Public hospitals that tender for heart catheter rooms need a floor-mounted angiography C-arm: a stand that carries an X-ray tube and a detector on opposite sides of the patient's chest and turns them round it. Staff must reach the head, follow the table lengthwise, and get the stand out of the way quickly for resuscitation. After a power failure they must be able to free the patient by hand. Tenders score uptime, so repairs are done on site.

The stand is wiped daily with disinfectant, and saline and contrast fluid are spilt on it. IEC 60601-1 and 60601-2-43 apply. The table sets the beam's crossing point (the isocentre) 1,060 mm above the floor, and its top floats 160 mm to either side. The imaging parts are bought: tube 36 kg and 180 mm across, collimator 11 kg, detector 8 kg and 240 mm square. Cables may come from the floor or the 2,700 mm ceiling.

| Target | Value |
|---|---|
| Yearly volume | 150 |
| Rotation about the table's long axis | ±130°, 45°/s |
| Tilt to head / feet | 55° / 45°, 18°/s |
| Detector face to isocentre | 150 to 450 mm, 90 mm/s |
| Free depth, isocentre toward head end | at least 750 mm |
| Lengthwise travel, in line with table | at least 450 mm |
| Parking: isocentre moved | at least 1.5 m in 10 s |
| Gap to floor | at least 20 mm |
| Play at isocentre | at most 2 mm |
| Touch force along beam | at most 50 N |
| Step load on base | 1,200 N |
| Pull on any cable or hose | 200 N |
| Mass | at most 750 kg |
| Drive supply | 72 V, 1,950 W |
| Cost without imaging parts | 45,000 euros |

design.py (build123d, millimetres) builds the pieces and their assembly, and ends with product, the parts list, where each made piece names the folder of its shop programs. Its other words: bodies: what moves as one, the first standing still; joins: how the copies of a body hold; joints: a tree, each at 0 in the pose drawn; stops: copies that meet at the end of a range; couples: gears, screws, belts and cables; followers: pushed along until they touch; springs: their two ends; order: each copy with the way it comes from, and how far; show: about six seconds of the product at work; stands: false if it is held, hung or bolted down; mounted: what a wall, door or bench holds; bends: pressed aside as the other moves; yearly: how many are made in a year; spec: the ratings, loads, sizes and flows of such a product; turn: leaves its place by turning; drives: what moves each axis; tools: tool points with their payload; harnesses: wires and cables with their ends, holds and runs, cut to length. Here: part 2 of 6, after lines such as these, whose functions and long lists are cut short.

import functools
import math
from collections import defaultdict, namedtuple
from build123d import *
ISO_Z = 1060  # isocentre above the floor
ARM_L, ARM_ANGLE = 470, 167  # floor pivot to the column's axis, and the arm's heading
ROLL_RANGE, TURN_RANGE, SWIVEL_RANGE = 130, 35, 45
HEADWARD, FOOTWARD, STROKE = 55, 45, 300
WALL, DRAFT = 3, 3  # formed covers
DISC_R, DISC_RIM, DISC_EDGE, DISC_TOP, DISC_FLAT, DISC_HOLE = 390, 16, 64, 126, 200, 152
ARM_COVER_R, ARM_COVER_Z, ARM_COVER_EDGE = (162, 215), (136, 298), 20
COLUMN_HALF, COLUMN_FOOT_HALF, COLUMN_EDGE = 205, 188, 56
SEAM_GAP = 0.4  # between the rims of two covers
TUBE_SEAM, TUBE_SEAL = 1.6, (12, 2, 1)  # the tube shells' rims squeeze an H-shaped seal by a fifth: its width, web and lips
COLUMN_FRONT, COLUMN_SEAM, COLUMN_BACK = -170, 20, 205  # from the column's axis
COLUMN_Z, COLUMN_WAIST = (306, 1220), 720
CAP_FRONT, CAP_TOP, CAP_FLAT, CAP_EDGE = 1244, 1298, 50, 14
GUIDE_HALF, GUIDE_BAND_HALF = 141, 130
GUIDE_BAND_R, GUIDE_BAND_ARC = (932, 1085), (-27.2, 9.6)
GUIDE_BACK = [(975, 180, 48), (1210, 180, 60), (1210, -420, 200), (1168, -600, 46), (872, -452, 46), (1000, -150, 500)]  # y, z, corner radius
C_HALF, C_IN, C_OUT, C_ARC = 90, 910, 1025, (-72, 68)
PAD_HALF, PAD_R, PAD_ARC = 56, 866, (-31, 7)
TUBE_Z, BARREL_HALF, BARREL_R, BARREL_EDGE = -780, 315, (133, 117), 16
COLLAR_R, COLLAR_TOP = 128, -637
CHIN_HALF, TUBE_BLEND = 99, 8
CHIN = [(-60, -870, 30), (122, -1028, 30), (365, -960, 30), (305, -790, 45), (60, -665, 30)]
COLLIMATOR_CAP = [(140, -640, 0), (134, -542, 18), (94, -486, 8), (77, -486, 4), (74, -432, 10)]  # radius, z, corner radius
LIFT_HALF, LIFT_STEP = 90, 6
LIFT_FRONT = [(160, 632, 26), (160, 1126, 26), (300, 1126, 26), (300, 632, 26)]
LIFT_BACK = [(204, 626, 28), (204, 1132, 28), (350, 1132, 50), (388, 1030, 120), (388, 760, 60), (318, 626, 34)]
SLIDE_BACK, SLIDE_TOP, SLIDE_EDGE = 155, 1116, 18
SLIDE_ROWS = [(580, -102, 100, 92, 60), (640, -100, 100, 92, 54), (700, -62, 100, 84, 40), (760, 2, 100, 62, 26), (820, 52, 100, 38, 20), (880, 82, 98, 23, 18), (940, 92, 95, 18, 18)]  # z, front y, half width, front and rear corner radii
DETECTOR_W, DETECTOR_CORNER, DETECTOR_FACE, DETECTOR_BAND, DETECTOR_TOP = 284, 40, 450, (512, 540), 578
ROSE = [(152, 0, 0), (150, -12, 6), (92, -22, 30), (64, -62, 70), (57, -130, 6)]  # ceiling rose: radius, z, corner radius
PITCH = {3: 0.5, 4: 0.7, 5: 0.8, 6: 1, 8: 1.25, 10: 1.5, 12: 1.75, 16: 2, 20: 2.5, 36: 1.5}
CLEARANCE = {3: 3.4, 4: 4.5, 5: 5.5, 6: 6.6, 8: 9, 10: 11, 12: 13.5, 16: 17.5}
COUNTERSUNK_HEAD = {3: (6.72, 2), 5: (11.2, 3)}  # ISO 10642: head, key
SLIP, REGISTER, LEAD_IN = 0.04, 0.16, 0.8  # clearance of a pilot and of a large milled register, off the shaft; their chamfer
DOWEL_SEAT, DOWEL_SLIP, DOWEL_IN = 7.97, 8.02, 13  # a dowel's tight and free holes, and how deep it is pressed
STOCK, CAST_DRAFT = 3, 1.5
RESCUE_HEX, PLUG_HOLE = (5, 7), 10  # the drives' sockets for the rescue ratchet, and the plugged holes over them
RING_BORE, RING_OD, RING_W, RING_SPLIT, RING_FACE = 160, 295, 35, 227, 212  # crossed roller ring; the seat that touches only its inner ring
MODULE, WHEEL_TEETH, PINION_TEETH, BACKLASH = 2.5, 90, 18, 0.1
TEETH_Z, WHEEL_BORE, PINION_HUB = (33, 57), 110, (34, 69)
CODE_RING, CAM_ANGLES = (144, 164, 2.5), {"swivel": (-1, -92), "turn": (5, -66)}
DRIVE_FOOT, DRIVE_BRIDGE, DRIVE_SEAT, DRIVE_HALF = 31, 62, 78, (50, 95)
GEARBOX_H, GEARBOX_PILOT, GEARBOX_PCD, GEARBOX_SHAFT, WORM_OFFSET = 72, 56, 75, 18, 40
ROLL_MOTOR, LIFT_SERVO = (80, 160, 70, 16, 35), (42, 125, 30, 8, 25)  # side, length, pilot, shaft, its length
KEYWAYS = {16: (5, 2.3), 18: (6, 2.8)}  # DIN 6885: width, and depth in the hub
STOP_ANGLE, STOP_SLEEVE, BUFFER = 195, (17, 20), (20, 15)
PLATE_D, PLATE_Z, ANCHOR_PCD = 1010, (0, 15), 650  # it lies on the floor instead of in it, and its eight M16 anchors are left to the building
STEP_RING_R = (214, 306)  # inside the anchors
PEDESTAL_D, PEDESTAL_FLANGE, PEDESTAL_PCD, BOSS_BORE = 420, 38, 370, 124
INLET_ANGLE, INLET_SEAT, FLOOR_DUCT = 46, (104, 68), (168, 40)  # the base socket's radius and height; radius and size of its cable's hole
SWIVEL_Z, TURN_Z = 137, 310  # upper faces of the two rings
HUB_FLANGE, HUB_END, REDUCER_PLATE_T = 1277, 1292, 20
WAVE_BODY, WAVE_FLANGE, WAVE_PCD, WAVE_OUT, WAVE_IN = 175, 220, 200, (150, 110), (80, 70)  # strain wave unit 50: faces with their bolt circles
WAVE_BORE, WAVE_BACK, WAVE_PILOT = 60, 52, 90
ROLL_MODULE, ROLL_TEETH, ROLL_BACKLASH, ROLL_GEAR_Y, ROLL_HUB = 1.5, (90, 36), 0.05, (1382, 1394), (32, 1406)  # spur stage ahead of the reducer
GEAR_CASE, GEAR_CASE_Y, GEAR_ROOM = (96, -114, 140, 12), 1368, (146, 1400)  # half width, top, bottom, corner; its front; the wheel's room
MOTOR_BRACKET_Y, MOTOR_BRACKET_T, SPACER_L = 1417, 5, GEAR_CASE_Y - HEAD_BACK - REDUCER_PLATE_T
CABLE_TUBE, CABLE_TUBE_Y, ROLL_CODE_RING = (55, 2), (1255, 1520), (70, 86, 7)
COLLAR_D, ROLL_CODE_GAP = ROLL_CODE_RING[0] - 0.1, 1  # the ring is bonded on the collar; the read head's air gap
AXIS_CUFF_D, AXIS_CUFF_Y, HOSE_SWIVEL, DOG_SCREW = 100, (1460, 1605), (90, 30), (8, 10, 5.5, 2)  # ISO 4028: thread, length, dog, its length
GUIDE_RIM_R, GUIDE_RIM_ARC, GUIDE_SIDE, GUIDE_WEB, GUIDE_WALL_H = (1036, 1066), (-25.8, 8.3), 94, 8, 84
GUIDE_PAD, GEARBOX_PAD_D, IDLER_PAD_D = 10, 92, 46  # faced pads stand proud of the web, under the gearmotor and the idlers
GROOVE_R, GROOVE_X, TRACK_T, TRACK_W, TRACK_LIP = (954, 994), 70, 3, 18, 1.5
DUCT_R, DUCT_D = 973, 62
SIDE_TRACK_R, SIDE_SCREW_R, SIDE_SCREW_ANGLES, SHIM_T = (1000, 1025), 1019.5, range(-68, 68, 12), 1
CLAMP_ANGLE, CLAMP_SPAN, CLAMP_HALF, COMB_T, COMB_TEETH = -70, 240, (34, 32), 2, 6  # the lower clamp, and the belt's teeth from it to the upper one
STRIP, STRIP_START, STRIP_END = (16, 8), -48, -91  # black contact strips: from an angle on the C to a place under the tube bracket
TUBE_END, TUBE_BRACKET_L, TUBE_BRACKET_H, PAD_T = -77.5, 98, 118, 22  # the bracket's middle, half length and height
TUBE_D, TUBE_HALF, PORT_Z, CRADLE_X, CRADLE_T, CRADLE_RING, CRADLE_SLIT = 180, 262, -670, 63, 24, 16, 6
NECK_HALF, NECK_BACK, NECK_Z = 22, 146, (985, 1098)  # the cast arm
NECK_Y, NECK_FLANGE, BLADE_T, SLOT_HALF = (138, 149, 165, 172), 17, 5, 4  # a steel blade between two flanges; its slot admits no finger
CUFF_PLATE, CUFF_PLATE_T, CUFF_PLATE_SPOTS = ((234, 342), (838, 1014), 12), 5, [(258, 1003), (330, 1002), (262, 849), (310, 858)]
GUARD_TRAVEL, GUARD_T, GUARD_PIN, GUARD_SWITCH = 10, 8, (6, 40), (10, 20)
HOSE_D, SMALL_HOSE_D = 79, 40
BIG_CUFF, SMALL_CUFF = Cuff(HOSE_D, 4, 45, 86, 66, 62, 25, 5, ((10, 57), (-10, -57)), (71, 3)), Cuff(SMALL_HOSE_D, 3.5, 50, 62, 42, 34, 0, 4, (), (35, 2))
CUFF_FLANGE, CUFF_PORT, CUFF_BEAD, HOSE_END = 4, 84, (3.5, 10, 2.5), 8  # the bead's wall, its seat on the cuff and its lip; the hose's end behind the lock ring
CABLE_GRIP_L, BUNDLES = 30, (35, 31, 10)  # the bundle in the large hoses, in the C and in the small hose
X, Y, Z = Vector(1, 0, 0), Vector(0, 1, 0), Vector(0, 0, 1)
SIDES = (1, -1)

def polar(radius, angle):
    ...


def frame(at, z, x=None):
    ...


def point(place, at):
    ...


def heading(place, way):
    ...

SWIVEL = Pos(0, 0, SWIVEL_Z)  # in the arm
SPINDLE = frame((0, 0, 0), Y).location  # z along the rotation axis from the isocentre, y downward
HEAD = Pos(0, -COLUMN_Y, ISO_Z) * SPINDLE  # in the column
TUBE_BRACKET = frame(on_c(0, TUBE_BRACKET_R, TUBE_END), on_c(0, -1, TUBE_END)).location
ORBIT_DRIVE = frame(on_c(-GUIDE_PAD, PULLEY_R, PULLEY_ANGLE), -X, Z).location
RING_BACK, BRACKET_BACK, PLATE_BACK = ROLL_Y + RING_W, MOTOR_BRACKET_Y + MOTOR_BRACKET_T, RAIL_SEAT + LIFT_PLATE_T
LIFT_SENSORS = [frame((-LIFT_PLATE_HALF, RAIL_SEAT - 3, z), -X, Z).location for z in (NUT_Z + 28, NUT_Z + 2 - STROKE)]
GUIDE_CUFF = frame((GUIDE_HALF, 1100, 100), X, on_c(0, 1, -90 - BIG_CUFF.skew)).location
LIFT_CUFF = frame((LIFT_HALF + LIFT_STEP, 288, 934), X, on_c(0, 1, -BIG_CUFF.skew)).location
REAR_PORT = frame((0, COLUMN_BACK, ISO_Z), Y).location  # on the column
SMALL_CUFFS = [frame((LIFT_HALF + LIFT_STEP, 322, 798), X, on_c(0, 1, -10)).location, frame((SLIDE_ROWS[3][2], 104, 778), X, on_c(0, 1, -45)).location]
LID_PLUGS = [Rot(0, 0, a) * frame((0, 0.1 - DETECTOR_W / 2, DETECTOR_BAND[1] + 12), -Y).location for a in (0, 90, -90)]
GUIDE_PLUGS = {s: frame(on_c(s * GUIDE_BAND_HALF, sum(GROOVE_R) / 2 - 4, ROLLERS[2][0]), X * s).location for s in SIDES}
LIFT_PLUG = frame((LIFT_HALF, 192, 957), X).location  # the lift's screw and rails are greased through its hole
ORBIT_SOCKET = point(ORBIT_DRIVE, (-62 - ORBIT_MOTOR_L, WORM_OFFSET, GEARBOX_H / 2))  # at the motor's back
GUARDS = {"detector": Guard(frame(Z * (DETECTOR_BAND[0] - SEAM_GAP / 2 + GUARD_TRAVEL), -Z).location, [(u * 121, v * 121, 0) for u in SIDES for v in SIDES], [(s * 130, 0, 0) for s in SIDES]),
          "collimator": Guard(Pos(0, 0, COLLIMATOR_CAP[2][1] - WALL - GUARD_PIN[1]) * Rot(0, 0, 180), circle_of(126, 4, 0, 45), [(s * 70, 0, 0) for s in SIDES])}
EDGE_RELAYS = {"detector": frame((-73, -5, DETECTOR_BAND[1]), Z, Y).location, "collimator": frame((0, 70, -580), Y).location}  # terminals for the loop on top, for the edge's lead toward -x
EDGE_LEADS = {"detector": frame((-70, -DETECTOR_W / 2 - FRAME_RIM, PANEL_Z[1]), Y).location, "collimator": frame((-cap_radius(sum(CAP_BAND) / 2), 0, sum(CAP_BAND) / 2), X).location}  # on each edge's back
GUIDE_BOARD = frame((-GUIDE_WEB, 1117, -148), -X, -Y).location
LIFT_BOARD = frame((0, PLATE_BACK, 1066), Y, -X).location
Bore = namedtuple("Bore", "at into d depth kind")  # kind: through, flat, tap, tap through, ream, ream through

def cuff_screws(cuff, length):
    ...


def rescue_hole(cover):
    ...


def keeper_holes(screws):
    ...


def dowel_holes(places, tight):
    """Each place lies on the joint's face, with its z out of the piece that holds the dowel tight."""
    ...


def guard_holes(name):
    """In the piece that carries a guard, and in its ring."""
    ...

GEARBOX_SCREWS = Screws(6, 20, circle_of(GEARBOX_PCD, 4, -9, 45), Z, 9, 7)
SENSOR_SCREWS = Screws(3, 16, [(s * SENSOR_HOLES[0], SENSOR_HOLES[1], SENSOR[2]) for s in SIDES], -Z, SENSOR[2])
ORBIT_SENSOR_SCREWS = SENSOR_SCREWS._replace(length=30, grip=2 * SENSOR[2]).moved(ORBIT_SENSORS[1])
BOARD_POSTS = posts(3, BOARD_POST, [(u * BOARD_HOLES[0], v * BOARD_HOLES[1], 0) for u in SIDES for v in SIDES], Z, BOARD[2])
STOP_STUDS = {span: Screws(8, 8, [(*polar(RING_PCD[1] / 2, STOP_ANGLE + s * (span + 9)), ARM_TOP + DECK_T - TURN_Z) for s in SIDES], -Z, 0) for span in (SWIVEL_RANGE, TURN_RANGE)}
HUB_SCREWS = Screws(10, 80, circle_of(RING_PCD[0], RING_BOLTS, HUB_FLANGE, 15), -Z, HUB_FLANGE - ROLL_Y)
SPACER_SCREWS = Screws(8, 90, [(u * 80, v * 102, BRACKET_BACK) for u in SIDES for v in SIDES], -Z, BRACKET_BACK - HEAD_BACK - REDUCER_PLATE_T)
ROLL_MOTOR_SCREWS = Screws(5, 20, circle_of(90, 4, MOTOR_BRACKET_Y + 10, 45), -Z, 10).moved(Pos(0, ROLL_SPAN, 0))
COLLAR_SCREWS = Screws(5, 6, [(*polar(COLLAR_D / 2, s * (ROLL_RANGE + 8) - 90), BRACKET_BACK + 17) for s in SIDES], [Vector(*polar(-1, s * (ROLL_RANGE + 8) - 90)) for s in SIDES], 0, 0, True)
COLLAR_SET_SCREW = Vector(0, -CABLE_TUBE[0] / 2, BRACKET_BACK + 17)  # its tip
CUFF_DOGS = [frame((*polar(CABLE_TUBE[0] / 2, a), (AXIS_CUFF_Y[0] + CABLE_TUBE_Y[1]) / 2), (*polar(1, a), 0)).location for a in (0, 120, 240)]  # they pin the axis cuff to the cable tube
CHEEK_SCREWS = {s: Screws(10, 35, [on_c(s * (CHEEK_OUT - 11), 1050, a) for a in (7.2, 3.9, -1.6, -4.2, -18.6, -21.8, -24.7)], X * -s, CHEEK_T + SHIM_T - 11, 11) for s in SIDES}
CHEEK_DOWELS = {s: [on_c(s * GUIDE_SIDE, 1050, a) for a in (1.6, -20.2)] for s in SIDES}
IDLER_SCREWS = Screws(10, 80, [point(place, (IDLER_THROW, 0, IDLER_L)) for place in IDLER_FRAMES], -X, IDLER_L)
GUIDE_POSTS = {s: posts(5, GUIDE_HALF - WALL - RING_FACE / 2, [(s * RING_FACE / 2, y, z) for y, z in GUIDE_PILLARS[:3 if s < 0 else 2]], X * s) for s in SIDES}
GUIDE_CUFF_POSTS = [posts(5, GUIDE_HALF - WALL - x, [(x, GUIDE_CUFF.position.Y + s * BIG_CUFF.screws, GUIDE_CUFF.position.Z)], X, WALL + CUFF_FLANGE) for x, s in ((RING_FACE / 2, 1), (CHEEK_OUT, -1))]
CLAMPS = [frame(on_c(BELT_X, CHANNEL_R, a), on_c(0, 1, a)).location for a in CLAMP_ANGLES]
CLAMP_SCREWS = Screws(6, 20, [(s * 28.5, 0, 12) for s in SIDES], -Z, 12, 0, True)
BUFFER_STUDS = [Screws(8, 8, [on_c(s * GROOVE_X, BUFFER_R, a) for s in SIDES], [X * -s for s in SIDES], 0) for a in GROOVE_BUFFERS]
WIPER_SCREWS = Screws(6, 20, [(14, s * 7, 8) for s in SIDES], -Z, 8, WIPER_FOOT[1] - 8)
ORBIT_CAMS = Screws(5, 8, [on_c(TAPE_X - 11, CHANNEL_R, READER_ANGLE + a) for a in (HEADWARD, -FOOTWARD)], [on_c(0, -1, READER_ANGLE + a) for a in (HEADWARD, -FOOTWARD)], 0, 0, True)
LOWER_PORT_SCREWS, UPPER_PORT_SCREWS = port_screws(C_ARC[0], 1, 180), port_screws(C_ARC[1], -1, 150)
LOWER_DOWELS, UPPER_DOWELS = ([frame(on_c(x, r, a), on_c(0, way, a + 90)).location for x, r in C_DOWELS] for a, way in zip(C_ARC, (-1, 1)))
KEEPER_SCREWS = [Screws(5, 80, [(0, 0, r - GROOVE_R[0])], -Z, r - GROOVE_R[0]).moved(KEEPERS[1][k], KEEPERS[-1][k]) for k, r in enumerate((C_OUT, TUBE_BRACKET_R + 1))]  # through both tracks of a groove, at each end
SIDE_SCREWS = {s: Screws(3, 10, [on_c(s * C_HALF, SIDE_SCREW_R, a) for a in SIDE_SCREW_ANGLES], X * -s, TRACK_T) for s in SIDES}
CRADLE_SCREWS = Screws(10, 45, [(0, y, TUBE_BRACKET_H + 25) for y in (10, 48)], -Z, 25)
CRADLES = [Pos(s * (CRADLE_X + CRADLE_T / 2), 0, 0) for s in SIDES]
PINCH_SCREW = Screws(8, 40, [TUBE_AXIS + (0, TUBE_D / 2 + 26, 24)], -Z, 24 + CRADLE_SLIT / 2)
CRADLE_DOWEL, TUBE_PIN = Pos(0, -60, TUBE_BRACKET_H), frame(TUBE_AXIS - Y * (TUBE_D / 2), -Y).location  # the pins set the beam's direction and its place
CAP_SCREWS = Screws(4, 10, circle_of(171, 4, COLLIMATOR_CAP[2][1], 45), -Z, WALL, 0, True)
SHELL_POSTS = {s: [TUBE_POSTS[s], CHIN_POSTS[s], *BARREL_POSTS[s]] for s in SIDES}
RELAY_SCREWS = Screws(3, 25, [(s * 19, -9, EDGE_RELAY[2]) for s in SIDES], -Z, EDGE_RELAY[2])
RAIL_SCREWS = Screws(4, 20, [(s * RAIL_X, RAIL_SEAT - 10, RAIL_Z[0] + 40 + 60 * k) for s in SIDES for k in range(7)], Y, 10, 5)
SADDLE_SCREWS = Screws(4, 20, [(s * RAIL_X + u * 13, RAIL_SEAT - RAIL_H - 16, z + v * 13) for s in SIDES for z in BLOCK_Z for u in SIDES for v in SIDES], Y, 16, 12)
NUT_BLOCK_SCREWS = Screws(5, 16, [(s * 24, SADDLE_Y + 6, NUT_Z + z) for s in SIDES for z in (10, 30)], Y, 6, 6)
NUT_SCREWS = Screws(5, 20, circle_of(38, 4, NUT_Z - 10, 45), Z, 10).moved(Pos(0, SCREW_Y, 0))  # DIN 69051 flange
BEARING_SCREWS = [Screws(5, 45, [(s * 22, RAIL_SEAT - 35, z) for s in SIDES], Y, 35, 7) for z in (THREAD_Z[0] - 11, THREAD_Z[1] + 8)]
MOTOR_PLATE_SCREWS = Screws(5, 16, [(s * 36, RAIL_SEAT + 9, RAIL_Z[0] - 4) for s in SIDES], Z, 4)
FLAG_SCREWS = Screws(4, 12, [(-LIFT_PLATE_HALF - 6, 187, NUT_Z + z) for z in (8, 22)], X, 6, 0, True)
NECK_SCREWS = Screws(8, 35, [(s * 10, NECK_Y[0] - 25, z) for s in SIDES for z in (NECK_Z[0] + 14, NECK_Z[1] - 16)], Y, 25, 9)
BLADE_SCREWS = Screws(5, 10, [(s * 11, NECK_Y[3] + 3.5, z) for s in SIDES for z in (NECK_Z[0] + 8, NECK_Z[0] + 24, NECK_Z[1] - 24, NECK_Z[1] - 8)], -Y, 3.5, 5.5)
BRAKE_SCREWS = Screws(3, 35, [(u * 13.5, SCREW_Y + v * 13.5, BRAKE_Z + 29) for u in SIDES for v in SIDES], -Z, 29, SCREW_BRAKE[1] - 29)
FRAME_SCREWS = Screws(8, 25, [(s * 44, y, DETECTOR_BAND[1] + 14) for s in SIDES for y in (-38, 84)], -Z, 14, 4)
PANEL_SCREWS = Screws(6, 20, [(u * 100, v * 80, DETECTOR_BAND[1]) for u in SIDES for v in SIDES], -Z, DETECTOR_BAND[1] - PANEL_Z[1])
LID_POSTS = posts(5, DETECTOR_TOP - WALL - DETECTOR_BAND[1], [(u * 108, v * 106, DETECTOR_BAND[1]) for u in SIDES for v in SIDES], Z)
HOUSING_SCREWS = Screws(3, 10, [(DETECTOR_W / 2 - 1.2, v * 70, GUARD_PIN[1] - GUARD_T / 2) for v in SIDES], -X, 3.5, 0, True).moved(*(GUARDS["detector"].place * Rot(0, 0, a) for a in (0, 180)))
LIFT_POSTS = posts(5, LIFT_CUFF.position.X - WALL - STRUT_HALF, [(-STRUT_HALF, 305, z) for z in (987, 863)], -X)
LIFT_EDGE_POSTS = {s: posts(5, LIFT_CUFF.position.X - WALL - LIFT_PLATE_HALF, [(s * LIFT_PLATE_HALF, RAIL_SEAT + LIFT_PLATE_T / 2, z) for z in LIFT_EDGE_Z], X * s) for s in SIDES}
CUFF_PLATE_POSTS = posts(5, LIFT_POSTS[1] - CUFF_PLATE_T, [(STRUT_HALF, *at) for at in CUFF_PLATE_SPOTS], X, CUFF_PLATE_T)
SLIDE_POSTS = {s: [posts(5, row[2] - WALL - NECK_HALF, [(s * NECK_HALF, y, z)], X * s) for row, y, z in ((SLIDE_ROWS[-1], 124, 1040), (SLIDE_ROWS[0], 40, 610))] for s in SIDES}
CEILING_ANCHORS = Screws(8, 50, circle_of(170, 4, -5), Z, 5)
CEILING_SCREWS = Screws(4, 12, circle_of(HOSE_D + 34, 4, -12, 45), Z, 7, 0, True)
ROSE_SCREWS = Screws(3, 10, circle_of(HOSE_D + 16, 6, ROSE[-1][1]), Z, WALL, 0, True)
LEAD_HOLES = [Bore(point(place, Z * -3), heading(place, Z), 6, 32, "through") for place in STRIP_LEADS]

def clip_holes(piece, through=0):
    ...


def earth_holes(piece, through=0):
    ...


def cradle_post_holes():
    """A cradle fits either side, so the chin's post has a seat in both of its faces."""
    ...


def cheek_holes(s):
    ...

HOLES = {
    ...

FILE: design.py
    "Sensor collar": COLLAR_SCREWS.tapped(9) + [Bore(Vector(0, -COLLAR_D / 2, COLLAR_SET_SCREW.Z), Y, 5, (COLLAR_D - CABLE_TUBE[0]) / 2, "tap through")],
    "Axis cuff": [Bore(point(place, Z * (HOSE_D - CABLE_TUBE[0]) / 2), heading(place, -Z), DOG_SCREW[0], (HOSE_D - CABLE_TUBE[0]) / 2, "tap through") for place in CUFF_DOGS],
    "Cable tube": [Bore(place.position, heading(place, -Z), DOG_SCREW[2] + 0.1, CABLE_TUBE[1], "through") for place in CUFF_DOGS],
    "Guide body": HUB_SCREWS.moved(SPINDLE).tapped() + IDLER_SCREWS.tapped() + GEARBOX_SCREWS._replace(sink=GUIDE_PAD + GUIDE_WEB - GEARBOX_SCREWS.grip).moved(ORBIT_DRIVE).clear()
    + GUIDE_CUFF_POSTS[0][0].tapped() + [Bore(ORBIT_SOCKET - Z * 88, Z, PLUG_HOLE, 16, "through")]
    + BOARD_POSTS[0].moved(GUIDE_BOARD).tapped() + ORBIT_SENSOR_SCREWS.tapped() + earth_holes("Guide body")
    + [h for s in SIDES for h in GUIDE_POSTS[s][0].tapped() + CHEEK_SCREWS[s].tapped() + [Bore(at - X * s * SHIM_T, X * -s, DOWEL_SEAT, 13, "ream") for at in CHEEK_DOWELS[s]]],
    "Right cheek": cheek_holes(1),
    "Left cheek": cheek_holes(-1),
    "Groove wiper": WIPER_SCREWS.clear(),
    "Cheek shim": [Bore(Vector(SHIM_T, at.Y, at.Z), -X, CLEARANCE[10], SHIM_T, "through") for at in CHEEK_SCREWS[1].seats + CHEEK_DOWELS[1] + IDLER_SCREWS.seats],
    "Right guide cover": GUIDE_POSTS[1][2].clear() + cuff_screws(BIG_CUFF, 16).moved(GUIDE_CUFF).clear(WALL, CUFF_FLANGE) + [Bore(GUIDE_PLUGS[1].position, -X, PLUG_HOLE, WALL, "through")],
    "Left guide cover": GUIDE_POSTS[-1][2].clear() + [Bore(GUIDE_PLUGS[-1].position, X, PLUG_HOLE, WALL, "through")] + rescue_hole("Left guide cover"),
    "C profile": LOWER_PORT_SCREWS.tapped() + UPPER_PORT_SCREWS.tapped() + CLAMP_SCREWS.moved(*CLAMPS).tapped() + BUFFER_STUDS[0].tapped(9) + ORBIT_CAMS.tapped(9)
    + dowel_holes(LOWER_DOWELS + UPPER_DOWELS, True) + keeper_holes(KEEPER_SCREWS[0]) + SIDE_SCREWS[1].tapped() + SIDE_SCREWS[-1].tapped(),
    "Side track": [Bore(Vector(TRACK_T / 2, at.Y, at.Z), -X, CLEARANCE[3], TRACK_T, "countersunk through") for at in SIDE_SCREWS[1].seats],
    "Belt clamp": CLAMP_SCREWS.clear(CLAMP_SCREWS.grip - COMB_T),
    "Belt comb": CLAMP_SCREWS.clear(COMB_T, CLAMP_SCREWS.grip - COMB_T),
    "Tube bracket": [h._replace(at=h.at + h.into * (h.depth - PAD_T), depth=PAD_T) if h.kind == "through" else h for h in LOWER_PORT_SCREWS.moved(TUBE_BRACKET.inverse()).clear()] + CRADLE_SCREWS.moved(*CRADLES).tapped() + LEAD_HOLES
    + dowel_holes([TUBE_BRACKET.inverse() * place for place in LOWER_DOWELS], False) + dowel_holes([place * CRADLE_DOWEL for place in CRADLES], True) + clip_holes("Tube bracket", 10)
    + keeper_holes(KEEPER_SCREWS[1].moved(TUBE_BRACKET.inverse())) + BUFFER_STUDS[1].moved(TUBE_BRACKET.inverse()).tapped(),
    "Tube cradle": CRADLE_SCREWS.clear() + PINCH_SCREW.clear(24 - CRADLE_SLIT / 2) + PINCH_SCREW.tapped() + dowel_holes([CRADLE_DOWEL], False)
    + [Bore(point(TUBE_PIN, Z * CRADLE_RING), Y, DOWEL_SEAT, CRADLE_RING, "ream through")] + cradle_post_holes(),
    "Right tube shell": [h for p in SHELL_POSTS[1] for h in p[2].clear()],
    "Left tube shell": [h for p in SHELL_POSTS[-1] for h in p[2].clear()],
    "Collimator cap": CAP_SCREWS.clear() + [Bore(EDGE_LEADS["collimator"].position, X, 6, WALL + 1, "through")],
    "Collimator guard ring": guard_holes("collimator")[1] + CAP_SCREWS.tapped(GUARD_T),
    "Detector guard ring": guard_holes("detector")[1] + HOUSING_SCREWS.tapped(),
    "Lift bracket": [h._replace(at=h.at + h.into * (h.depth - PAD_T), depth=PAD_T) if h.kind == "through" else h for h in UPPER_PORT_SCREWS.clear()] + RAIL_SCREWS.tapped()
    + BEARING_SCREWS[0].tapped() + BEARING_SCREWS[1].tapped() + MOTOR_PLATE_SCREWS.tapped() + SENSOR_SCREWS.moved(*LIFT_SENSORS).tapped()
    + BOARD_POSTS[0].moved(LIFT_BOARD).tapped() + [h for p in (LIFT_POSTS, CUFF_PLATE_POSTS, *LIFT_EDGE_POSTS.values()) for h in p[0].tapped()] + clip_holes("Lift bracket")
    + dowel_holes(UPPER_DOWELS, False) + earth_holes("Lift bracket"),

    "Cuff plate": [h._replace(kind="countersunk through") for h in CUFF_PLATE_POSTS[2].clear()] + cuff_screws(BIG_CUFF, 16).moved(LIFT_CUFF).tapped(CUFF_PLATE_T),
    "Saddle": SADDLE_SCREWS.clear() + NUT_BLOCK_SCREWS.clear() + BLADE_SCREWS.clear() + FLAG_SCREWS.tapped(),
    "Detector neck": NECK_SCREWS.tapped(NECK_Y[1] - NECK_Y[0]) + BLADE_SCREWS.tapped(NECK_Y[3] - NECK_Y[2]),
    "Nut block": NUT_BLOCK_SCREWS.tapped() + NUT_SCREWS.tapped(),
    "Fixed bearing block": BEARING_SCREWS[0].clear(),
    "Floating bearing block": BEARING_SCREWS[1].clear() + BRAKE_SCREWS.tapped(),
    "Lift motor plate": MOTOR_PLATE_SCREWS.clear(),
    "Switch flag": FLAG_SCREWS.clear(),
    "Detector arm": NECK_SCREWS.clear() + FRAME_SCREWS._replace(sink=0).clear() + [h for s in SIDES for p in SLIDE_POSTS[s] for h in p[0].tapped()],
    "Detector frame": FRAME_SCREWS.tapped(PANEL_SCREWS.grip) + PANEL_SCREWS.clear() + LID_POSTS[0].tapped(PANEL_SCREWS.grip) + guard_holes("detector")[0] + earth_holes("Detector frame", PANEL_SCREWS.grip)
    + [Bore(point(GUARDS["detector"].place, (x, -26, 0)), Z, 8, DETECTOR_BAND[1] - GUARDS["detector"].place.position.Z, "through") for x, *_ in GUARDS["detector"].switches]
    + RELAY_SCREWS.moved(EDGE_RELAYS["detector"]).tapped(PANEL_SCREWS.grip)
    + [Bore(EDGE_LEADS["detector"].position + (0, 14, PANEL_SCREWS.grip), -Z, 12, DETECTOR_BAND[1] - GUARDS["detector"].place.position.Z, "through"), Bore(EDGE_LEADS["detector"].position, Y, 6, 10, "through")],
    "Detector housing": HOUSING_SCREWS.clear(5, -0.5),
    "Detector lid": LID_POSTS[2].clear() + [Bore(place.position, heading(place, -Z), 10, 4.5, "through") for place in LID_PLUGS],
    "Right lift shell": LIFT_EDGE_POSTS[1][2].clear() + rescue_hole("Right lift shell") + [Bore(LIFT_PLUG.position, -X, PLUG_HOLE, WALL, "through")]
    + cuff_screws(BIG_CUFF, 16).moved(LIFT_CUFF).clear(WALL, CUFF_FLANGE) + cuff_screws(SMALL_CUFF, 12).moved(SMALL_CUFFS[0]).clear(WALL, CUFF_FLANGE),
    "Left lift shell": LIFT_POSTS[2].clear() + LIFT_EDGE_POSTS[-1][2].clear() + rescue_hole("Right lift shell"),
    "Right slide shell": [h for p in SLIDE_POSTS[1] for h in p[2].clear()] + cuff_screws(SMALL_CUFF, 12).moved(SMALL_CUFFS[1]).clear(WALL, CUFF_FLANGE),
    "Left slide shell": [h for p in SLIDE_POSTS[-1] for h in p[2].clear()],
    "Ceiling plate": CEILING_ANCHORS.clear() + CEILING_SCREWS.tapped(CEILING_ANCHORS.grip),
    "Ceiling cuff": CEILING_SCREWS.clear() + ROSE_SCREWS.tapped(),
    "Ceiling rose": ROSE_SCREWS.clear(),
}
HOLES["Gear case"] = (SPACER_SCREWS.clear(MOTOR_BRACKET_Y - GEAR_CASE_Y, MOTOR_BRACKET_T) + ROLL_MOTOR_SCREWS.tapped()  # and room for the tips of the screws in the bracket
                      + [Bore(point(HEAD.inverse(), h.at + h.into * h.depth), -Z, 8, 4, "flat") for h in HOLES["Motor bracket"] if h.kind == "tap through" and h.into.Y < -0.5])


# ================================================================ features, for use inside a BuildPart
def block(xs, ys, zs, mode=Mode.ADD):
    add(Solid.make_box(*(abs(b - a) for a, b in (xs, ys, zs)), Plane((min(xs), min(ys), min(zs)))), mode=mode)


def rod(at, along, d, length, mode=Mode.ADD):
    add(Solid.make_cylinder(d / 2, length, frame(at, along)), mode=mode)


def seat(at, into, d, depth):
    """A round seat with its lead-in."""
    rod(at, into, d, depth, Mode.SUBTRACT)
    add(Solid.make_cone(d / 2 + LEAD_IN, d / 2, LEAD_IN, frame(at, into)), mode=Mode.SUBTRACT)


def spigot(at, out):
    """Faces a cast boss, and leaves the pilot for a slewing ring's bore."""
    r = (RING_BORE - SLIP) / 2
    add(turned([(r, 0), (RING_FACE / 2 + 8, 0), (RING_FACE / 2 + 8, 12), (0, 12), (0, 4), (r, 4, LEAD_IN)]).moved(frame(at, out).location), mode=Mode.SUBTRACT)


def countersink(hole):
    return next(head for m, (head, _) in COUNTERSUNK_HEAD.items() if CLEARANCE[m] == hole)


def drilled(holes):
    """Holes as the drills, taps and reamers leave them."""
    for kinds in (("flat",), ("through", "countersunk through", "tap through", "ream through", "tap", "ream")):
        tools = []
        for at, into, d, depth, kind in (h for h in holes if h.kind in kinds):
            outline = [(0, -0.3), (d / 2, -0.3), (d / 2, depth + 0.3 * kind.endswith("through"))]
            if kind.startswith("countersunk"):
                outline[1:2] = [(countersink(d) / 2 + 0.3, -0.3), (d / 2, (countersink(d) - d) / 2)]
            if kind in ("tap", "ream"):
                core, floor = (d - PITCH[d], depth + 2 * PITCH[d]) if kind == "tap" else (d - 0.3, depth + 1)
                outline += [(core / 2, depth), (core / 2, floor), (0, floor + 0.3 * core)]
            else:
                outline += [(0, outline[-1][1])]
            tools.append(turned(outline).moved(frame(at, into).location))
        if tools:
            add(tools, mode=Mode.SUBTRACT)


def chamfered(profile):
    """A (radius, z) outline; a third number breaks that corner."""
    corners = []
    for before, here, after in zip([profile[-1], *profile], profile, [*profile[1:], profile[0]]):
        for other in (before, after) if len(here) > 2 else (None,):
            share = here[2] / math.dist(here[:2], other[:2]) if other else 0
            corners.append(tuple(here[i] + ((other or here)[i] - here[i]) * share for i in (0, 1)))
    return corners


def turned(profile):
    return Solid.revolve(Face(Wire.make_polygon([(r, 0, z) for r, z in chamfered(profile)])), 360, Axis.Z)


def drafted(plane, outline, height, edge=0, lean=CAST_DRAFT):
    """A form drawn from a plane with draft, either way; edge rounds its far end."""
    with BuildPart(mode=Mode.PRIVATE) as form:
        extrude(outline.face(), amount=abs(height), dir=(0, 0, 1))
        draft(form.faces().sort_by(Axis.Z)[1:-1], Plane.XY, lean)
        if edge:
            fillet(form.faces().sort_by(Axis.Z)[-1].edges(), edge)
        if height < 0:
            mirror(about=Plane.XY, mode=Mode.REPLACE)
    return form.part.moved(plane.location)


def oblong(us, vs, corner=0):
    return rounded([(us[0], vs[0], corner), (us[1], vs[0], corner), (us[1], vs[1], corner), (us[0], vs[1], corner)])


def disc(d, u=0, v=0):
    return Face(Wire.make_circle(d / 2, Plane((u, v, 0))))


def both(half):
    return -half, half


def swept(section, arc):
    """An (x, radius) section carried along the C."""
    return Solid.revolve(section.face().rotate(Axis.X, arc[0]), arc[1] - arc[0], Axis.X)


# ================================================================ skin: each outer body, or with wall the room inside it
def rounded(corners):
    """A polygon of (u, v, radius) corners."""
    with BuildSketch(mode=Mode.PRIVATE) as outline:
        turning = sum(a[0] * b[1] - a[1] * b[0] for a, b in zip(corners, [*corners[1:], corners[0]]))
        Polygon(*[c[:2] for c in (corners if turning > 0 else corners[::-1])], align=None)
        for u, v, radius in corners:
            if radius:
                fillet(outline.vertices().sort_by_distance((u, v, 0))[0], radius)
    return outline.sketch


def inset(outline, by):
    return Face(outline.face().outer_wire().offset_2d(-by)) if by else outline.face()


def pillow(plane, outline, height, edge, wall=0, way=1):
    """An outline drawn up from a plane with draft, its upper edge rounded."""
    return drafted(plane, inset(outline, wall), way * (height - wall), edge - wall, DRAFT)


def bowl(profile, wall=0):
    """A body of revolution about Z; its (radius, z, corner radius) profile runs from the open rim to the crown."""
    (r0, z0, _), (r1, z1, _) = profile[:2]
    past = 3 * WALL / abs(z1 - z0)
    half = [(r0 + (r0 - r1) * past, z0 + (z0 - z1) * past, 0), *profile[1:]]
    section = inset(rounded(half + [(-r, z, c) for r, z, c in half[::-1]]), wall)
    with BuildPart(mode=Mode.PRIVATE) as body:
        with BuildSketch(Plane.XZ):
            add(section)
            with Locations((0, z0)):
                Rectangle(2 * r0, 4000, align=(Align.MIN, Align.MIN if z1 > z0 else Align.MAX), mode=Mode.INTERSECT)
        revolve(axis=Axis.Z)
    return body.part


def two_rounds(radii, length):
    """The outline round two circles on the X axis."""
    (a, b), lean = radii, math.degrees(math.asin((radii[1] - radii[0]) / length))
    (ax, ay), (bx, by) = polar(a, 90 + lean), polar(b, 90 + lean)
    with BuildSketch(mode=Mode.PRIVATE) as outline:
        with BuildLine():
            ThreePointArc((ax, ay), (-a, 0), (ax, -ay))
            Line((ax, -ay), (length + bx, -by))
            ThreePointArc((length + bx, -by), (length + b, 0), (length + bx, by))
            Line((length + bx, by), (ax, ay))
        make_face()
    return outline.sketch


def sector(radii, arc, corner=0):
    (inner, outer), (a, b) = radii, arc
    with BuildSketch(mode=Mode.PRIVATE) as outline:
        with BuildLine():
            Line(polar(inner, a), polar(outer, a))
            ThreePointArc(polar(outer, a), polar(outer, (a + b) / 2), polar(outer, b))
            Line(polar(outer, b), polar(inner, b))
            ThreePointArc(polar(inner, b), polar(inner, (a + b) / 2), polar(inner, a))
        make_face()
        if corner:
            fillet(outline.vertices(), corner)
    return outline.sketch


@functools.cache
def disc_skin(wall=0):
    return bowl([(DISC_R, DISC_RIM, 0), (DISC_R - 3, DISC_EDGE, 12), (DISC_FLAT, DISC_TOP, 60)], wall)


@functools.cache
def arm_skin(wall=0):
    low, high = ARM_COVER_Z
    return pillow(Plane.XY.offset(low), two_rounds(ARM_COVER_R, ARM_L), high - low, ARM_COVER_EDGE, wall)


@functools.cache
def column_skin(way, wall=0):
    """The front (-1) or rear (1) half, as it is formed: closed beyond both of its ends."""
    low, high, corner = COLUMN_Z[0] - 90, COLUMN_Z[1] + 90, COLUMN_EDGE + 20
    half = [(COLUMN_FOOT_HALF, low, corner), (COLUMN_HALF, COLUMN_WAIST, 6000), (COLUMN_HALF, high, corner)]
    depth = COLUMN_BACK - COLUMN_SEAM if way > 0 else COLUMN_SEAM - COLUMN_FRONT
    return pillow(Plane.XZ.offset(-COLUMN_SEAM), rounded(half + [(-x, z, r) for x, z, r in half[::-1]]), depth, COLUMN_EDGE, wall, -way)


@functools.cache
def cap_skin(wall=0):
    low, half, front, back = COLUMN_Z[1] + 2, COLUMN_HALF - 2, COLUMN_FRONT - 1, COLUMN_BACK + 1
    plan = rounded([(x, y, COLUMN_EDGE) for x, y in ((-half, front), (half, front), (half, back), (-half, back))])
    crown = ((CAP_FLAT - front) ** 2 + (CAP_TOP - CAP_FRONT) ** 2) / (2 * (CAP_TOP - CAP_FRONT))
    with BuildPart(mode=Mode.PRIVATE) as body:
        extrude(Plane.XY.offset(low) * inset(plan, wall), amount=100, dir=(0, 0, 1), taper=DRAFT)
        with BuildSketch(Plane.YZ):
            with BuildLine():
                slope = CenterArc((CAP_FLAT, CAP_TOP - crown), crown - wall, 90, 35)
                Polyline(slope @ 1, (back + 20, (slope @ 1).Y), (back + 20, CAP_TOP - wall), slope @ 0)
            make_face()
        extrude(amount=2 * half, both=True, mode=Mode.INTERSECT)
        rim = [e for e in body.edges() if e.bounding_box().min.Z > low + 1 and not (e.length > half and abs(e.center().Y - CAP_FLAT) < 1)]
        fillet(rim, CAP_EDGE - wall)
    return body.part


@functools.cache
def guide_skin(wall=0):
    """The right half: a band that follows the C, and the fuller back that holds the drive."""
    with BuildPart(mode=Mode.PRIVATE) as body:
        add(pillow(Plane.YZ, sector(GUIDE_BAND_R, GUIDE_BAND_ARC, 26), GUIDE_BAND_HALF, 16, wall))
        add(pillow(Plane.YZ, rounded(GUIDE_BACK), GUIDE_HALF, 34, wall))
    return body.part


@functools.cache
def tube_skin(wall=0):
    """The right half: barrel, collar under the collimator, and the chin that meets the C, blended into each other."""
    barrel = bowl([(BARREL_R[0], 0, 0), (BARREL_R[1], BARREL_HALF, BARREL_EDGE)], wall).moved(Plane((0, 0, TUBE_Z), (0, 0, 1), (1, 0, 0)).location)
    collar = bowl([(COLLAR_R - 4, TUBE_Z, 0), (COLLAR_R, COLLAR_TOP + 16, 10), (4, COLLAR_TOP + 28, 0)], wall).rotate(Axis.Z, 180)
    chin = pillow(Plane.YZ, rounded(CHIN), CHIN_HALF, 20, wall)
    with BuildPart(mode=Mode.PRIVATE) as body:
        add(collar)
        split(bisect_by=Plane.YZ)
        add(barrel)
        add(chin)
        fillet([edge for edge in new_edges(collar, barrel, chin, combined=body.part) if edge.center().X > 10], TUBE_BLEND + wall)
    return body.part


@functools.cache
def collimator_skin(wall=0):
    return bowl(COLLIMATOR_CAP, wall)


@functools.cache
def lift_skin(wall=0):
    """The right half of the fixed housing: the rail case, and the wider back on the C's end."""
    with BuildPart(mode=Mode.PRIVATE) as body:
        add(pillow(Plane.YZ, rounded(LIFT_FRONT), LIFT_HALF, 16, wall))
        add(pillow(Plane.YZ, rounded(LIFT_BACK), LIFT_HALF + LIFT_STEP, 18, wall))
    return body.part


def eased(values, t):
    """A value on the smooth curve through evenly spaced values, level at both ends; t counts the steps."""
    k = min(int(t), len(values) - 2)
    rate = lambda i: 0 if i in (0, len(values) - 1) or (values[i] - values[i - 1]) * (values[i + 1] - values[i]) <= 0 else 2 / (1 / (values[i] - values[i - 1]) + 1 / (values[i + 1] - values[i]))
    s = t - k
    return (1 + 2 * s) * (1 - s) ** 2 * values[k] + s * (1 - s) ** 2 * rate(k) + s * s * (3 - 2 * s) * values[k + 1] + s * s * (s - 1) * rate(k + 1)


@functools.cache
def slide_skin(wall=0):
    """The right half: a round neck on the detector that sweeps back into a flat upright."""
    heights, *columns = zip(*SLIDE_ROWS)
    steps, pitch, lean, sections = len(heights) - 1, heights[1] - heights[0], math.tan(math.radians(DRAFT)), []
    for t in (k / 3 for k in range(3 * steps + 1)):
        front, half, nose, heel = (eased(column, t) for column in columns)
        steep = math.hypot(1, (eased(columns[0], min(t + 0.01, steps)) - eased(columns[0], max(t - 0.01, 0))) / (0.02 * pitch)) if 0 < t < steps else 1
        front, back, half = front + wall * steep, SLIDE_BACK - wall, half - wall
        corners = [(0, front, 0), (half, front + half * lean, nose - wall * steep), (half, back - half * lean, heel - wall), (0, back, 0)]
        sections.append(Plane.XY.offset(heights[0] + t * pitch) * rounded(corners).face())
    low, front, half = SLIDE_ROWS[-1][:3]
    upright = rounded([(y, z, SLIDE_EDGE + 8) for y, z in ((front, low - 60), (SLIDE_BACK, low - 60), (SLIDE_BACK, SLIDE_TOP), (front, SLIDE_TOP))])
    with BuildPart(mode=Mode.PRIVATE) as body:
        add(pillow(Plane.YZ, upright, half, SLIDE_EDGE, wall))
        split(bisect_by=Plane.XY.offset(low))
        loft(sections)
        extrude(sections[0], amount=40, dir=-Z)  # a run-out, trimmed after forming
        split(bisect_by=Plane((0, 0, heights[0] - 40), Y, (-0.25, 0, 1)))
    return body.part


def square(side, corner):
    return rounded([(u * side / 2, v * side / 2, corner) for u, v in ((-1, -1), (1, -1), (1, 1), (-1, 1))])


@functools.cache
def detector_skin(wall=0):
    return pillow(Plane.XY.offset(DETECTOR_BAND[0]), square(DETECTOR_W, DETECTOR_CORNER), DETECTOR_BAND[0] - DETECTOR_FACE, 14, wall, -1)


@functools.cache
def detector_lid_skin(wall=0):
    return pillow(Plane.XY.offset(DETECTOR_BAND[1]), square(DETECTOR_W, DETECTOR_CORNER), DETECTOR_TOP - DETECTOR_BAND[1], 20, wall)


@functools.cache
def rose_skin(wall=0):
    return bowl(ROSE, wall)


# ================================================================ covers
Window = namedtuple("Window", "plane outline depth")  # routed from the plane, against its normal
FRONT_COVERS = ("Right column cover", "Left column cover")  # they slide out sideways from behind the guide


@functools.cache
def windows():
    """The openings of each cover; left shells take the mirror image of those without a hose."""
    rim = frame((0, 0, 0), -X, Z)  # on the rim's plane, outlines run (z, y)
    passage = lambda radii, arc, depth: Window(rim, sector(radii, (90 - arc[1], 90 - arc[0]), 11), depth)
    port = lambda place, d: Window(Plane(place), disc(d), WALL + 2)
    chin_cut = rounded([(*polar(r, 90 - a), c) for r, a, c in ((1075, -83.4, 11), (950, -83.4, 11), (950, -74, 0), (C_IN - 4, -74, 11), (C_IN - 4, -66, 11), (1075, -66, 11))])
    shared = {
        "guide cover": [*(passage((C_IN - 20, C_OUT + STRIP[1] + 2), arc, C_HALF + 3) for arc in ((-30, 12),)), Window(rim, oblong(both(RING_FACE / 2 + 4), (1185, 1225), 11), RING_FACE / 2 + 3)],
        "tube shell": [Window(rim, chin_cut, CHIN_HALF + 0.5)],
        "lift shell": [passage((C_IN - 3, C_OUT + 7), (62, 70), C_HALF + 2), Window(rim, oblong((NECK_Z[0] - STROKE - 4, NECK_Z[1] + 4), (145, 180), 11), SLOT_HALF)],
        "slide shell": [Window(rim, oblong((NECK_Z[0] - 2, NECK_Z[1] + 2), (135, 170), 11), SLOT_HALF)],
    }
    hoses = {"guide cover": [port(GUIDE_CUFF, CUFF_PORT)], "tube shell": [], "lift shell": [port(LIFT_CUFF, CUFF_PORT), port(SMALL_CUFFS[0], 46)], "slide shell": [port(SMALL_CUFFS[1], 44)]}
    left = lambda w: Window(Plane((-w.plane.origin.X, 0, 0), w.plane.x_dir, -w.plane.z_dir), w.outline.face().mirror(Plane.XZ), w.depth)
    return {
        **{f"Right {name}": cuts + hoses[name] for name, cuts in shared.items()},
        **{f"Left {name}": [left(w) for w in cuts] for name, cuts in shared.items()},
        "Base disc half": [port(Pos(0, 0, DISC_TOP), 2 * DISC_HOLE)],
        **dict.fromkeys(("Arm cover", "Arm nose cover"), [port(Pos(ARM_L, 0, ARM_COVER_Z[1]), 2 * DISC_HOLE)]),
        **dict.fromkeys(FRONT_COVERS, [port(frame((0, COLUMN_FRONT, ISO_Z), -Y).location, RING_FACE + 10)]),
        **dict.fromkeys(("Column rear cover", "Service cover"), [port(REAR_PORT, AXIS_CUFF_D + 6)]),  # they part on the hose
        "Detector lid": [Window(Plane.XY.offset(DETECTOR_TOP), oblong(both(88), (-66, 112), 40), WALL + 2)],
        "Ceiling rose": [port(frame((0, 0, ROSE[-1][1]), -Z).location, HOSE_D + 2)],
    }


SEAMS = {**dict.fromkeys(FRONT_COVERS, frame(Y * COLUMN_SEAM, -Y)), "Column rear cover": frame(Y * COLUMN_SEAM, Y), "Service cover": frame(Y * COLUMN_SEAM, Y), "Base disc half": frame((0, 0, 0), Y),
         "Arm cover": frame(X * ARM_L, -X), "Arm nose cover": frame(X * ARM_L, X), "Detector housing": frame(Z * DETECTOR_BAND[0], -Z), "Detector lid": frame(Z * DETECTOR_BAND[1], Z)}
HEIGHTS = {**dict.fromkeys(FRONT_COVERS, COLUMN_Z), "Column rear cover": (ISO_Z + SEAM_GAP, COLUMN_Z[1]), "Service cover": (COLUMN_Z[0], ISO_Z)}


def make_cover(name, skin):
    """A formed shell: the skin less its room, with routed openings and screw holes."""
    with BuildPart() as cover:
        add(skin())
        add(skin(WALL), mode=Mode.SUBTRACT)
        if name in SEAMS:
            split(bisect_by=SEAMS[name].offset(SEAM_GAP / 2))
        if name.startswith(("Right", "Left")):
            split(bisect_by=Plane.YZ.offset((TUBE_SEAM if name.endswith("tube shell") else SEAM_GAP) / 2))
        if name.startswith("Left"):
            mirror(about=Plane.YZ, mode=Mode.REPLACE)
        if name in HEIGHTS:
            block(both(300), both(300), HEIGHTS[name], Mode.INTERSECT)
        if name.endswith("tube shell"):
            split(bisect_by=Plane.XY.offset(COLLAR_TOP), keep=Keep.BOTTOM)
        if name.endswith("slide shell"):
            split(bisect_by=Plane.XY.offset(SLIDE_ROWS[0][0]))
        for plane, outline, depth in windows().get(name, []):
            extrude(plane.offset(1) * outline.face(), amount=depth + 1, dir=-plane.z_dir, mode=Mode.SUBTRACT)
        drilled(HOLES[name])
    return cover.part


def make_base_disc_half():
    return make_cover("Base disc half", disc_skin)


def make_arm_cover():
    return make_cover("Arm cover", arm_skin)


def make_arm_nose_cover():
    return make_cover("Arm nose cover", arm_skin)


def make_service_cover():
    return make_cover("Service cover", functools.partial(column_skin, 1))


def make_right_column_cover():
    return make_cover("Right column cover", functools.partial(column_skin, -1))


def make_left_column_cover():
    return make_cover("Left column cover", functools.partial(column_skin, -1))


def make_column_rear_cover():
    return make_cover("Column rear cover", functools.partial(column_skin, 1))


def make_column_cap():
    return make_cover("Column cap", cap_skin)


def make_right_guide_cover():
    return make_cover("Right guide cover", guide_skin)


def make_left_guide_cover():
    return make_cover("Left guide cover", guide_skin)


def make_right_tube_shell():
    return make_cover("Right tube shell", tube_skin)


def make_left_tube_shell():
    return make_cover("Left tube shell", tube_skin)


def make_right_lift_shell():
    return make_cover("Right lift shell", lift_skin)


def make_left_lift_shell():
    return make_cover("Left lift shell", lift_skin)


def make_right_slide_shell():
    return make_cover("Right slide shell", slide_skin)


def make_left_slide_shell():
    return make_cover("Left slide shell", slide_skin)


def make_collimator_cap():
    return make_cover("Collimator cap", collimator_skin)


def make_detector_housing():
    return make_cover("Detector housing", detector_skin)


def make_detector_lid():
    return make_cover("Detector lid", detector_lid_skin)


def make_ceiling_rose():
    return make_cover("Ceiling rose", rose_skin)


def make_step_ring():
    """Rigid foam under the disc's slope, which is trodden on"""
    (inner, outer), low = STEP_RING_R, PLATE_Z[1]
    under = lambda r: DISC_TOP - WALL - 0.7 - (r - DISC_FLAT) * (DISC_TOP - DISC_EDGE) / (DISC_R - 3 - DISC_FLAT)
    with BuildPart() as ring:
        with BuildSketch(Plane.XZ):
            Polygon((inner, low), (outer, low), (outer - 4, under(outer - 4)), (inner + 5, under(inner + 5)), align=None)
        revolve(axis=Axis.Z)
    return ring.part


def make_head_pad():
    """The soft pad inside the C, beyond the patient's head; it is drawn from its mould along its own middle."""
    half = (PAD_ARC[1] - PAD_ARC[0]) / 2
    end = C_IN * math.sin(math.radians(half))
    with BuildPart() as pad:
        add(swept(rounded([(-PAD_HALF, C_IN, 0), (PAD_HALF, C_IN, 0), (PAD_HALF - 3, PAD_R, 16), (3 - PAD_HALF, PAD_R, 16)]), both(half + 2)))
        extrude(Plane.YZ * rounded([(C_IN + 5, -end - 8, 0), (C_IN + 5, end + 8, 0), (PAD_R - 70, end - 12, 0), (PAD_R - 70, 12 - end, 0)]), amount=C_HALF, both=True, mode=Mode.INTERSECT)
    return pad.part


def cuff_core(cuff):
    return turned([(0, -cuff.length), (cuff.bore / 2 + cuff.length / 50, -cuff.length), (cuff.bore / 2, cuff.length), (0, cuff.length)]).moved(Rot(0, cuff.lean, 0))


@functools.cache
def cuff_moulding(cuff):
    """A slanted socket that grips a hose's end; it is drawn from its mould along the hose."""
    bore, wall, lean, length = cuff[:4]
    outside, shift = bore / 2 + wall, CUFF_FLANGE * math.tan(math.radians(lean))
    with BuildPart(mode=Mode.PRIVATE) as socket:
        add(turned([(0, -length), (outside + length / 50, -length), (outside, length, 1.5), (0, length)]).moved(Rot(0, lean, 0)))
        split(bisect_by=Plane.XY)
        half = round(outside / math.cos(math.radians(lean))) + 5
        loft([Pos(k * shift, 0, k * CUFF_FLANGE) * oblong(both(half - k / 2), both(cuff.flange - k / 8), outside + 4 - k / 2).face() for k in (0, 1)])
        add(cuff_core(cuff), mode=Mode.SUBTRACT)
    return socket.part


def make_cuff(cuff):
    with BuildPart() as socket:
        add(cuff_moulding(cuff))
        drilled(cuff_screws(cuff, 0).clear(CUFF_FLANGE))
    return socket.part


def make_hose_cuff():
    return make_cuff(BIG_CUFF)


def make_small_hose_cuff():
    return make_cuff(SMALL_CUFF)


# ================================================================ turned pieces: (radius, z, chamfer), up the outside and down the bore
def sleeve(outside, bore, low, high, edge=0.5):
    return [(bore / 2, low, edge), (outside / 2, low, edge), (outside / 2, high, edge), (bore / 2, high, edge)]


def bead_profile(cuff):
    """From the cuff's mouth: its lip shuts the hose's lock ring in."""
    (wall, seated, lip), inner, ring = CUFF_BEAD, cuff.bore / 2 + cuff.wall, cuff.lock[1] + 0.2
    return [(inner + 0.15, -seated, 0.5), (inner + wall, -seated, 1), (inner + wall, ring + lip, 1), (cuff.bore / 2 + 0.5, ring + lip, 1), (cuff.bore / 2 + 0.5, ring), (inner + 0.15, ring)]


ROSE_SEAT = ROSE[-1][1] + WALL
PILOT_R, SWIVEL_SEAT = (RING_BORE - SLIP) / 2, AXIS_CUFF_Y[1] - HOSE_SWIVEL[1]
PROFILES = {
    "Slew wheel": [(WHEEL_BORE / 2, -5, 1), (PILOT_R, -5, LEAD_IN), (PILOT_R, 0), (RING_FACE / 2 - 1, 0, 0.5), (RING_FACE / 2 - 1, TEETH_Z[0]), (MODULE * (WHEEL_TEETH / 2 + 1), TEETH_Z[0]),
                   (MODULE * (WHEEL_TEETH / 2 + 1), TEETH_Z[1]), ((CODE_RING[0] - 0.1) / 2, TEETH_Z[1]), ((CODE_RING[0] - 0.1) / 2, TEETH_Z[1] + 2, 0.5), (WHEEL_BORE / 2, TEETH_Z[1] + 2, 2)],
    "Slew pinion": [(GEARBOX_SHAFT / 2, TEETH_Z[0], 0.5), (MODULE * (PINION_TEETH / 2 + 1), TEETH_Z[0]), (MODULE * (PINION_TEETH / 2 + 1), TEETH_Z[1]), (PINION_HUB[0] / 2, TEETH_Z[1]),
                    (PINION_HUB[0] / 2, PINION_HUB[1], 0.5), (GEARBOX_SHAFT / 2, PINION_HUB[1], 0.5)],
    "Stop sleeve": sleeve(STOP_SLEEVE[0], CLEARANCE[10], 0, STOP_SLEEVE[1]),
    "Rotation hub": [(CABLE_TUBE[0] / 2 - CABLE_TUBE[1], RING_BACK - 5, 1), (PILOT_R, RING_BACK - 5, LEAD_IN), (PILOT_R, RING_BACK), (RING_FACE / 2 - 1, RING_BACK, 0.5), (RING_FACE / 2 - 1, HUB_FLANGE, 0.5),
                     (WAVE_OUT[0] / 2 - 1, HUB_FLANGE), (WAVE_OUT[0] / 2 - 1, HUB_END, 0.5), ((WAVE_PILOT - SLIP) / 2, HUB_END), ((WAVE_PILOT - SLIP) / 2, HUB_END + 3, LEAD_IN),
                     (WAVE_BORE / 2 + 7, HUB_END + 3, 0.5), (WAVE_BORE / 2 + 7, HUB_END - 3), (CABLE_TUBE[0] / 2 + 0.05, HUB_END - 3, LEAD_IN),
                     (CABLE_TUBE[0] / 2 + 0.05, CABLE_TUBE_Y[0]), (CABLE_TUBE[0] / 2 - CABLE_TUBE[1], CABLE_TUBE_Y[0])],
    "Rotation wheel": [(WAVE_IN[0] / 2, ROLL_GEAR_Y[0], 0.5), *((ROLL_MODULE * (ROLL_TEETH[0] / 2 + 1), z) for z in ROLL_GEAR_Y), (WAVE_BORE / 2, ROLL_GEAR_Y[1], 0.5),
                       (WAVE_BORE / 2, ROLL_GEAR_Y[0] + 2), (WAVE_IN[0] / 2, ROLL_GEAR_Y[0] + 2)],
    "Rotation pinion": [(ROLL_MOTOR[3] / 2, ROLL_GEAR_Y[0], 0.5), *((ROLL_MODULE * (ROLL_TEETH[1] / 2 + 1), z) for z in ROLL_GEAR_Y), (ROLL_HUB[0] / 2, ROLL_GEAR_Y[1]),
                        (ROLL_HUB[0] / 2, ROLL_HUB[1], 0.5), (ROLL_MOTOR[3] / 2, ROLL_HUB[1], 0.5)],
    "Axis cuff": [(CABLE_TUBE[0] / 2 + 0.05, AXIS_CUFF_Y[0], 1), (HOSE_D / 2, AXIS_CUFF_Y[0], 1), (HOSE_D / 2, SWIVEL_SEAT - 6), (AXIS_CUFF_D / 2, SWIVEL_SEAT - 6, 1), (AXIS_CUFF_D / 2, AXIS_CUFF_Y[1], 2),
                  (HOSE_SWIVEL[0] / 2 + 0.05, AXIS_CUFF_Y[1], LEAD_IN), (HOSE_SWIVEL[0] / 2 + 0.05, SWIVEL_SEAT), (DUCT_D / 2, SWIVEL_SEAT, 1), (DUCT_D / 2, CABLE_TUBE_Y[1]), (CABLE_TUBE[0] / 2 + 0.05, CABLE_TUBE_Y[1])],
    "Cuff bead": bead_profile(BIG_CUFF),
    "Small cuff bead": bead_profile(SMALL_CUFF),
    "Motor spacer": sleeve(18, CLEARANCE[8], 0, SPACER_L),
    "Sensor collar": sleeve(COLLAR_D, CABLE_TUBE[0] + 0.1, BRACKET_BACK + 1, BRACKET_BACK + 25),

    "Ceiling cuff": [(HOSE_D / 2 + BIG_CUFF.wall, ROSE_SEAT), (HOSE_D / 2 + 12.5, ROSE_SEAT, 1), (HOSE_D / 2 + 12.5, -12), (HOSE_D / 2 + 23, -12, 0.5), (HOSE_D / 2 + 23, -5, 0.5), (DUCT_D / 2, -5, 1),
                     (DUCT_D / 2, -10 - CABLE_GRIP_L), (HOSE_D / 2, -10 - CABLE_GRIP_L), (HOSE_D / 2, ROSE_SEAT + BIG_CUFF.lock[1] + 0.2), (HOSE_D / 2 + BIG_CUFF.wall, ROSE_SEAT + BIG_CUFF.lock[1] + 0.2)],
}


def make_turned(name):
    with BuildPart() as piece:
        with BuildSketch(Plane.XZ):
            Polygon(*chamfered(PROFILES[name]), align=None)
        revolve(axis=Axis.Z)
        drilled(HOLES.get(name, []))
    return piece.part


def gear_outline(teeth, module=MODULE, backlash=BACKLASH):
    """Involute teeth of 20 degrees, the first one on the X axis."""
    pitch, pressure = module * teeth / 2, math.radians(20)
    base, root, tip = pitch * math.cos(pressure), pitch - 1.25 * module, pitch + module + 0.2
    involute = lambda a: math.tan(a) - a
    half = lambda r: math.degrees((math.pi * module / 2 - backlash) / (2 * pitch) + involute(pressure) - involute(math.acos(min(base / r, 1))))
    radii = [max(base, root) + (tip - max(base, root)) * (k / 5) ** 1.5 for k in range(6)]
    edges = []
    for a in (360 * k / teeth for k in range(teeth)):
        for s in SIDES:
            edges.append(Edge.make_spline([Vector(polar(r, a + s * half(r))) for r in radii]))
            if base > root:
                edges.append(Edge.make_line(polar(root, a + s * half(root)), polar(base, a + s * half(base))))
        edges.append(Edge.make_three_point_arc(*(polar(tip, a + s * half(tip)) for s in (-1, 0, 1))))
        edges.append(Edge.make_three_point_arc(*(polar(root, a + t) for t in (half(root), 180 / teeth, 360 / teeth - half(root)))))
    return Face(Wire(edges))


def make_slew_wheel():
    with BuildPart() as wheel:
        add(make_turned("Slew wheel"))
        extrude(gear_outline(WHEEL_TEETH), amount=2 * TEETH_Z[1], both=True, mode=Mode.INTERSECT)
    return wheel.part


def make_slew_pinion():
    with BuildPart() as pinion:
        add(make_turned("Slew pinion"))
        extrude(gear_outline(PINION_TEETH), amount=2 * TEETH_Z[1], dir=Z, mode=Mode.INTERSECT)
        block((0, GEARBOX_SHAFT / 2 + 2.8), both(3), (0, DRIVE_SEAT), Mode.SUBTRACT)  # DIN 6885 keyway, 6 wide
    return pinion.part


def make_rotation_wheel():
    with BuildPart() as wheel:
        add(make_turned("Rotation wheel"))
        extrude(Plane.XY.offset(GEAR_CASE_Y) * gear_outline(ROLL_TEETH[0], ROLL_MODULE, ROLL_BACKLASH), amount=MOTOR_BRACKET_Y - GEAR_CASE_Y, dir=Z, mode=Mode.INTERSECT)
    return wheel.part


def make_rotation_pinion():
    width, depth = KEYWAYS[ROLL_MOTOR[3]]
    with BuildPart() as pinion:
        add(make_turned("Rotation pinion"))
        extrude(Plane.XY.offset(GEAR_CASE_Y) * gear_outline(ROLL_TEETH[1], ROLL_MODULE, ROLL_BACKLASH), amount=MOTOR_BRACKET_Y - GEAR_CASE_Y, dir=Z, mode=Mode.INTERSECT)
        block((0, ROLL_MOTOR[3] / 2 + depth), both(width / 2), (GEAR_CASE_Y, MOTOR_BRACKET_Y), Mode.SUBTRACT)
    return pinion.part


def make_axis_cuff():
    return make_turned("Axis cuff")


def make_cuff_bead():
    return make_turned("Cuff bead")


def make_small_cuff_bead():
    return make_turned("Small cuff bead")


def make_stop_sleeve():
    return make_turned("Stop sleeve")


def make_rotation_hub():
    return make_turned("Rotation hub")


def make_motor_spacer():
    return make_turned("Motor spacer")


def make_sensor_collar():
    return make_turned("Sensor collar")


def make_ceiling_cuff():
    return make_turned("Ceiling cuff")


def make_cable_tube():
    """Lines the reducer's bore and carries the axis cuff, so that the cables turn with the guide as far as the column's back."""
    with BuildPart() as tube:
        with BuildSketch(Plane.XY.offset(CABLE_TUBE_Y[0])):
            Circle(CABLE_TUBE[0] / 2)
            Circle(CABLE_TUBE[0] / 2 - CABLE_TUBE[1], mode=Mode.SUBTRACT)
        extrude(amount=CABLE_TUBE_Y[1] - CABLE_TUBE_Y[0])
        drilled(HOLES["Cable tube"])
    return tube.part


# ================================================================ base and floor arm
def floor_duct():
    return disc(FLOOR_DUCT[1], *polar(FLOOR_DUCT[0], INLET_ANGLE))


def make_floor_plate():
    with BuildPart() as plate:
        with BuildSketch(Plane.XY.offset(PLATE_Z[0])):
            Circle(PLATE_D / 2)
            add(floor_duct(), mode=Mode.SUBTRACT)
        extrude(amount=PLATE_Z[1] - PLATE_Z[0])
        drilled(HOLES["Floor plate"])
    return plate.part


@functools.cache
def pedestal_casting():
    low, top = PLATE_Z[1] - STOCK, SWIVEL_Z - RING_W + 4 + STOCK
    parting = Plane.XY.offset(low)
    with BuildPart(mode=Mode.PRIVATE) as casting:
        add(drafted(parting, disc(PEDESTAL_D), PEDESTAL_FLANGE - low, 3))
        add(drafted(parting, disc(RING_FACE + 5), top - low))
        fillet(casting.edges().filter_by(lambda e: abs(e.center().Z - PEDESTAL_FLANGE) < 0.1 and e.length < math.pi * RING_OD), 6)
        for at, _ in STOP_STUDS[SWIVEL_RANGE].moved(SWIVEL).each():  # pillars under the stop pins
            add(drafted(parting, disc(36, at.X, at.Y), at.Z - low, 3))
        add(drafted(Plane.XY.offset(top), disc(BOSS_BORE + 6), low - top), mode=Mode.SUBTRACT)
    return casting.part


def make_pedestal():
    with BuildPart() as pedestal:
        add(pedestal_casting())
        split(bisect_by=Plane.XY.offset(PLATE_Z[1]))
        split(bisect_by=Plane.YZ.offset(PEDESTAL_D / 2 - 1), keep=Keep.BOTTOM)  # the gate is dressed
        spigot((0, 0, SWIVEL_Z - RING_W), Z)
        extrude(floor_duct(), amount=PEDESTAL_FLANGE, dir=Z, mode=Mode.SUBTRACT)
        drilled(HOLES["Pedestal"])
    return pedestal.part
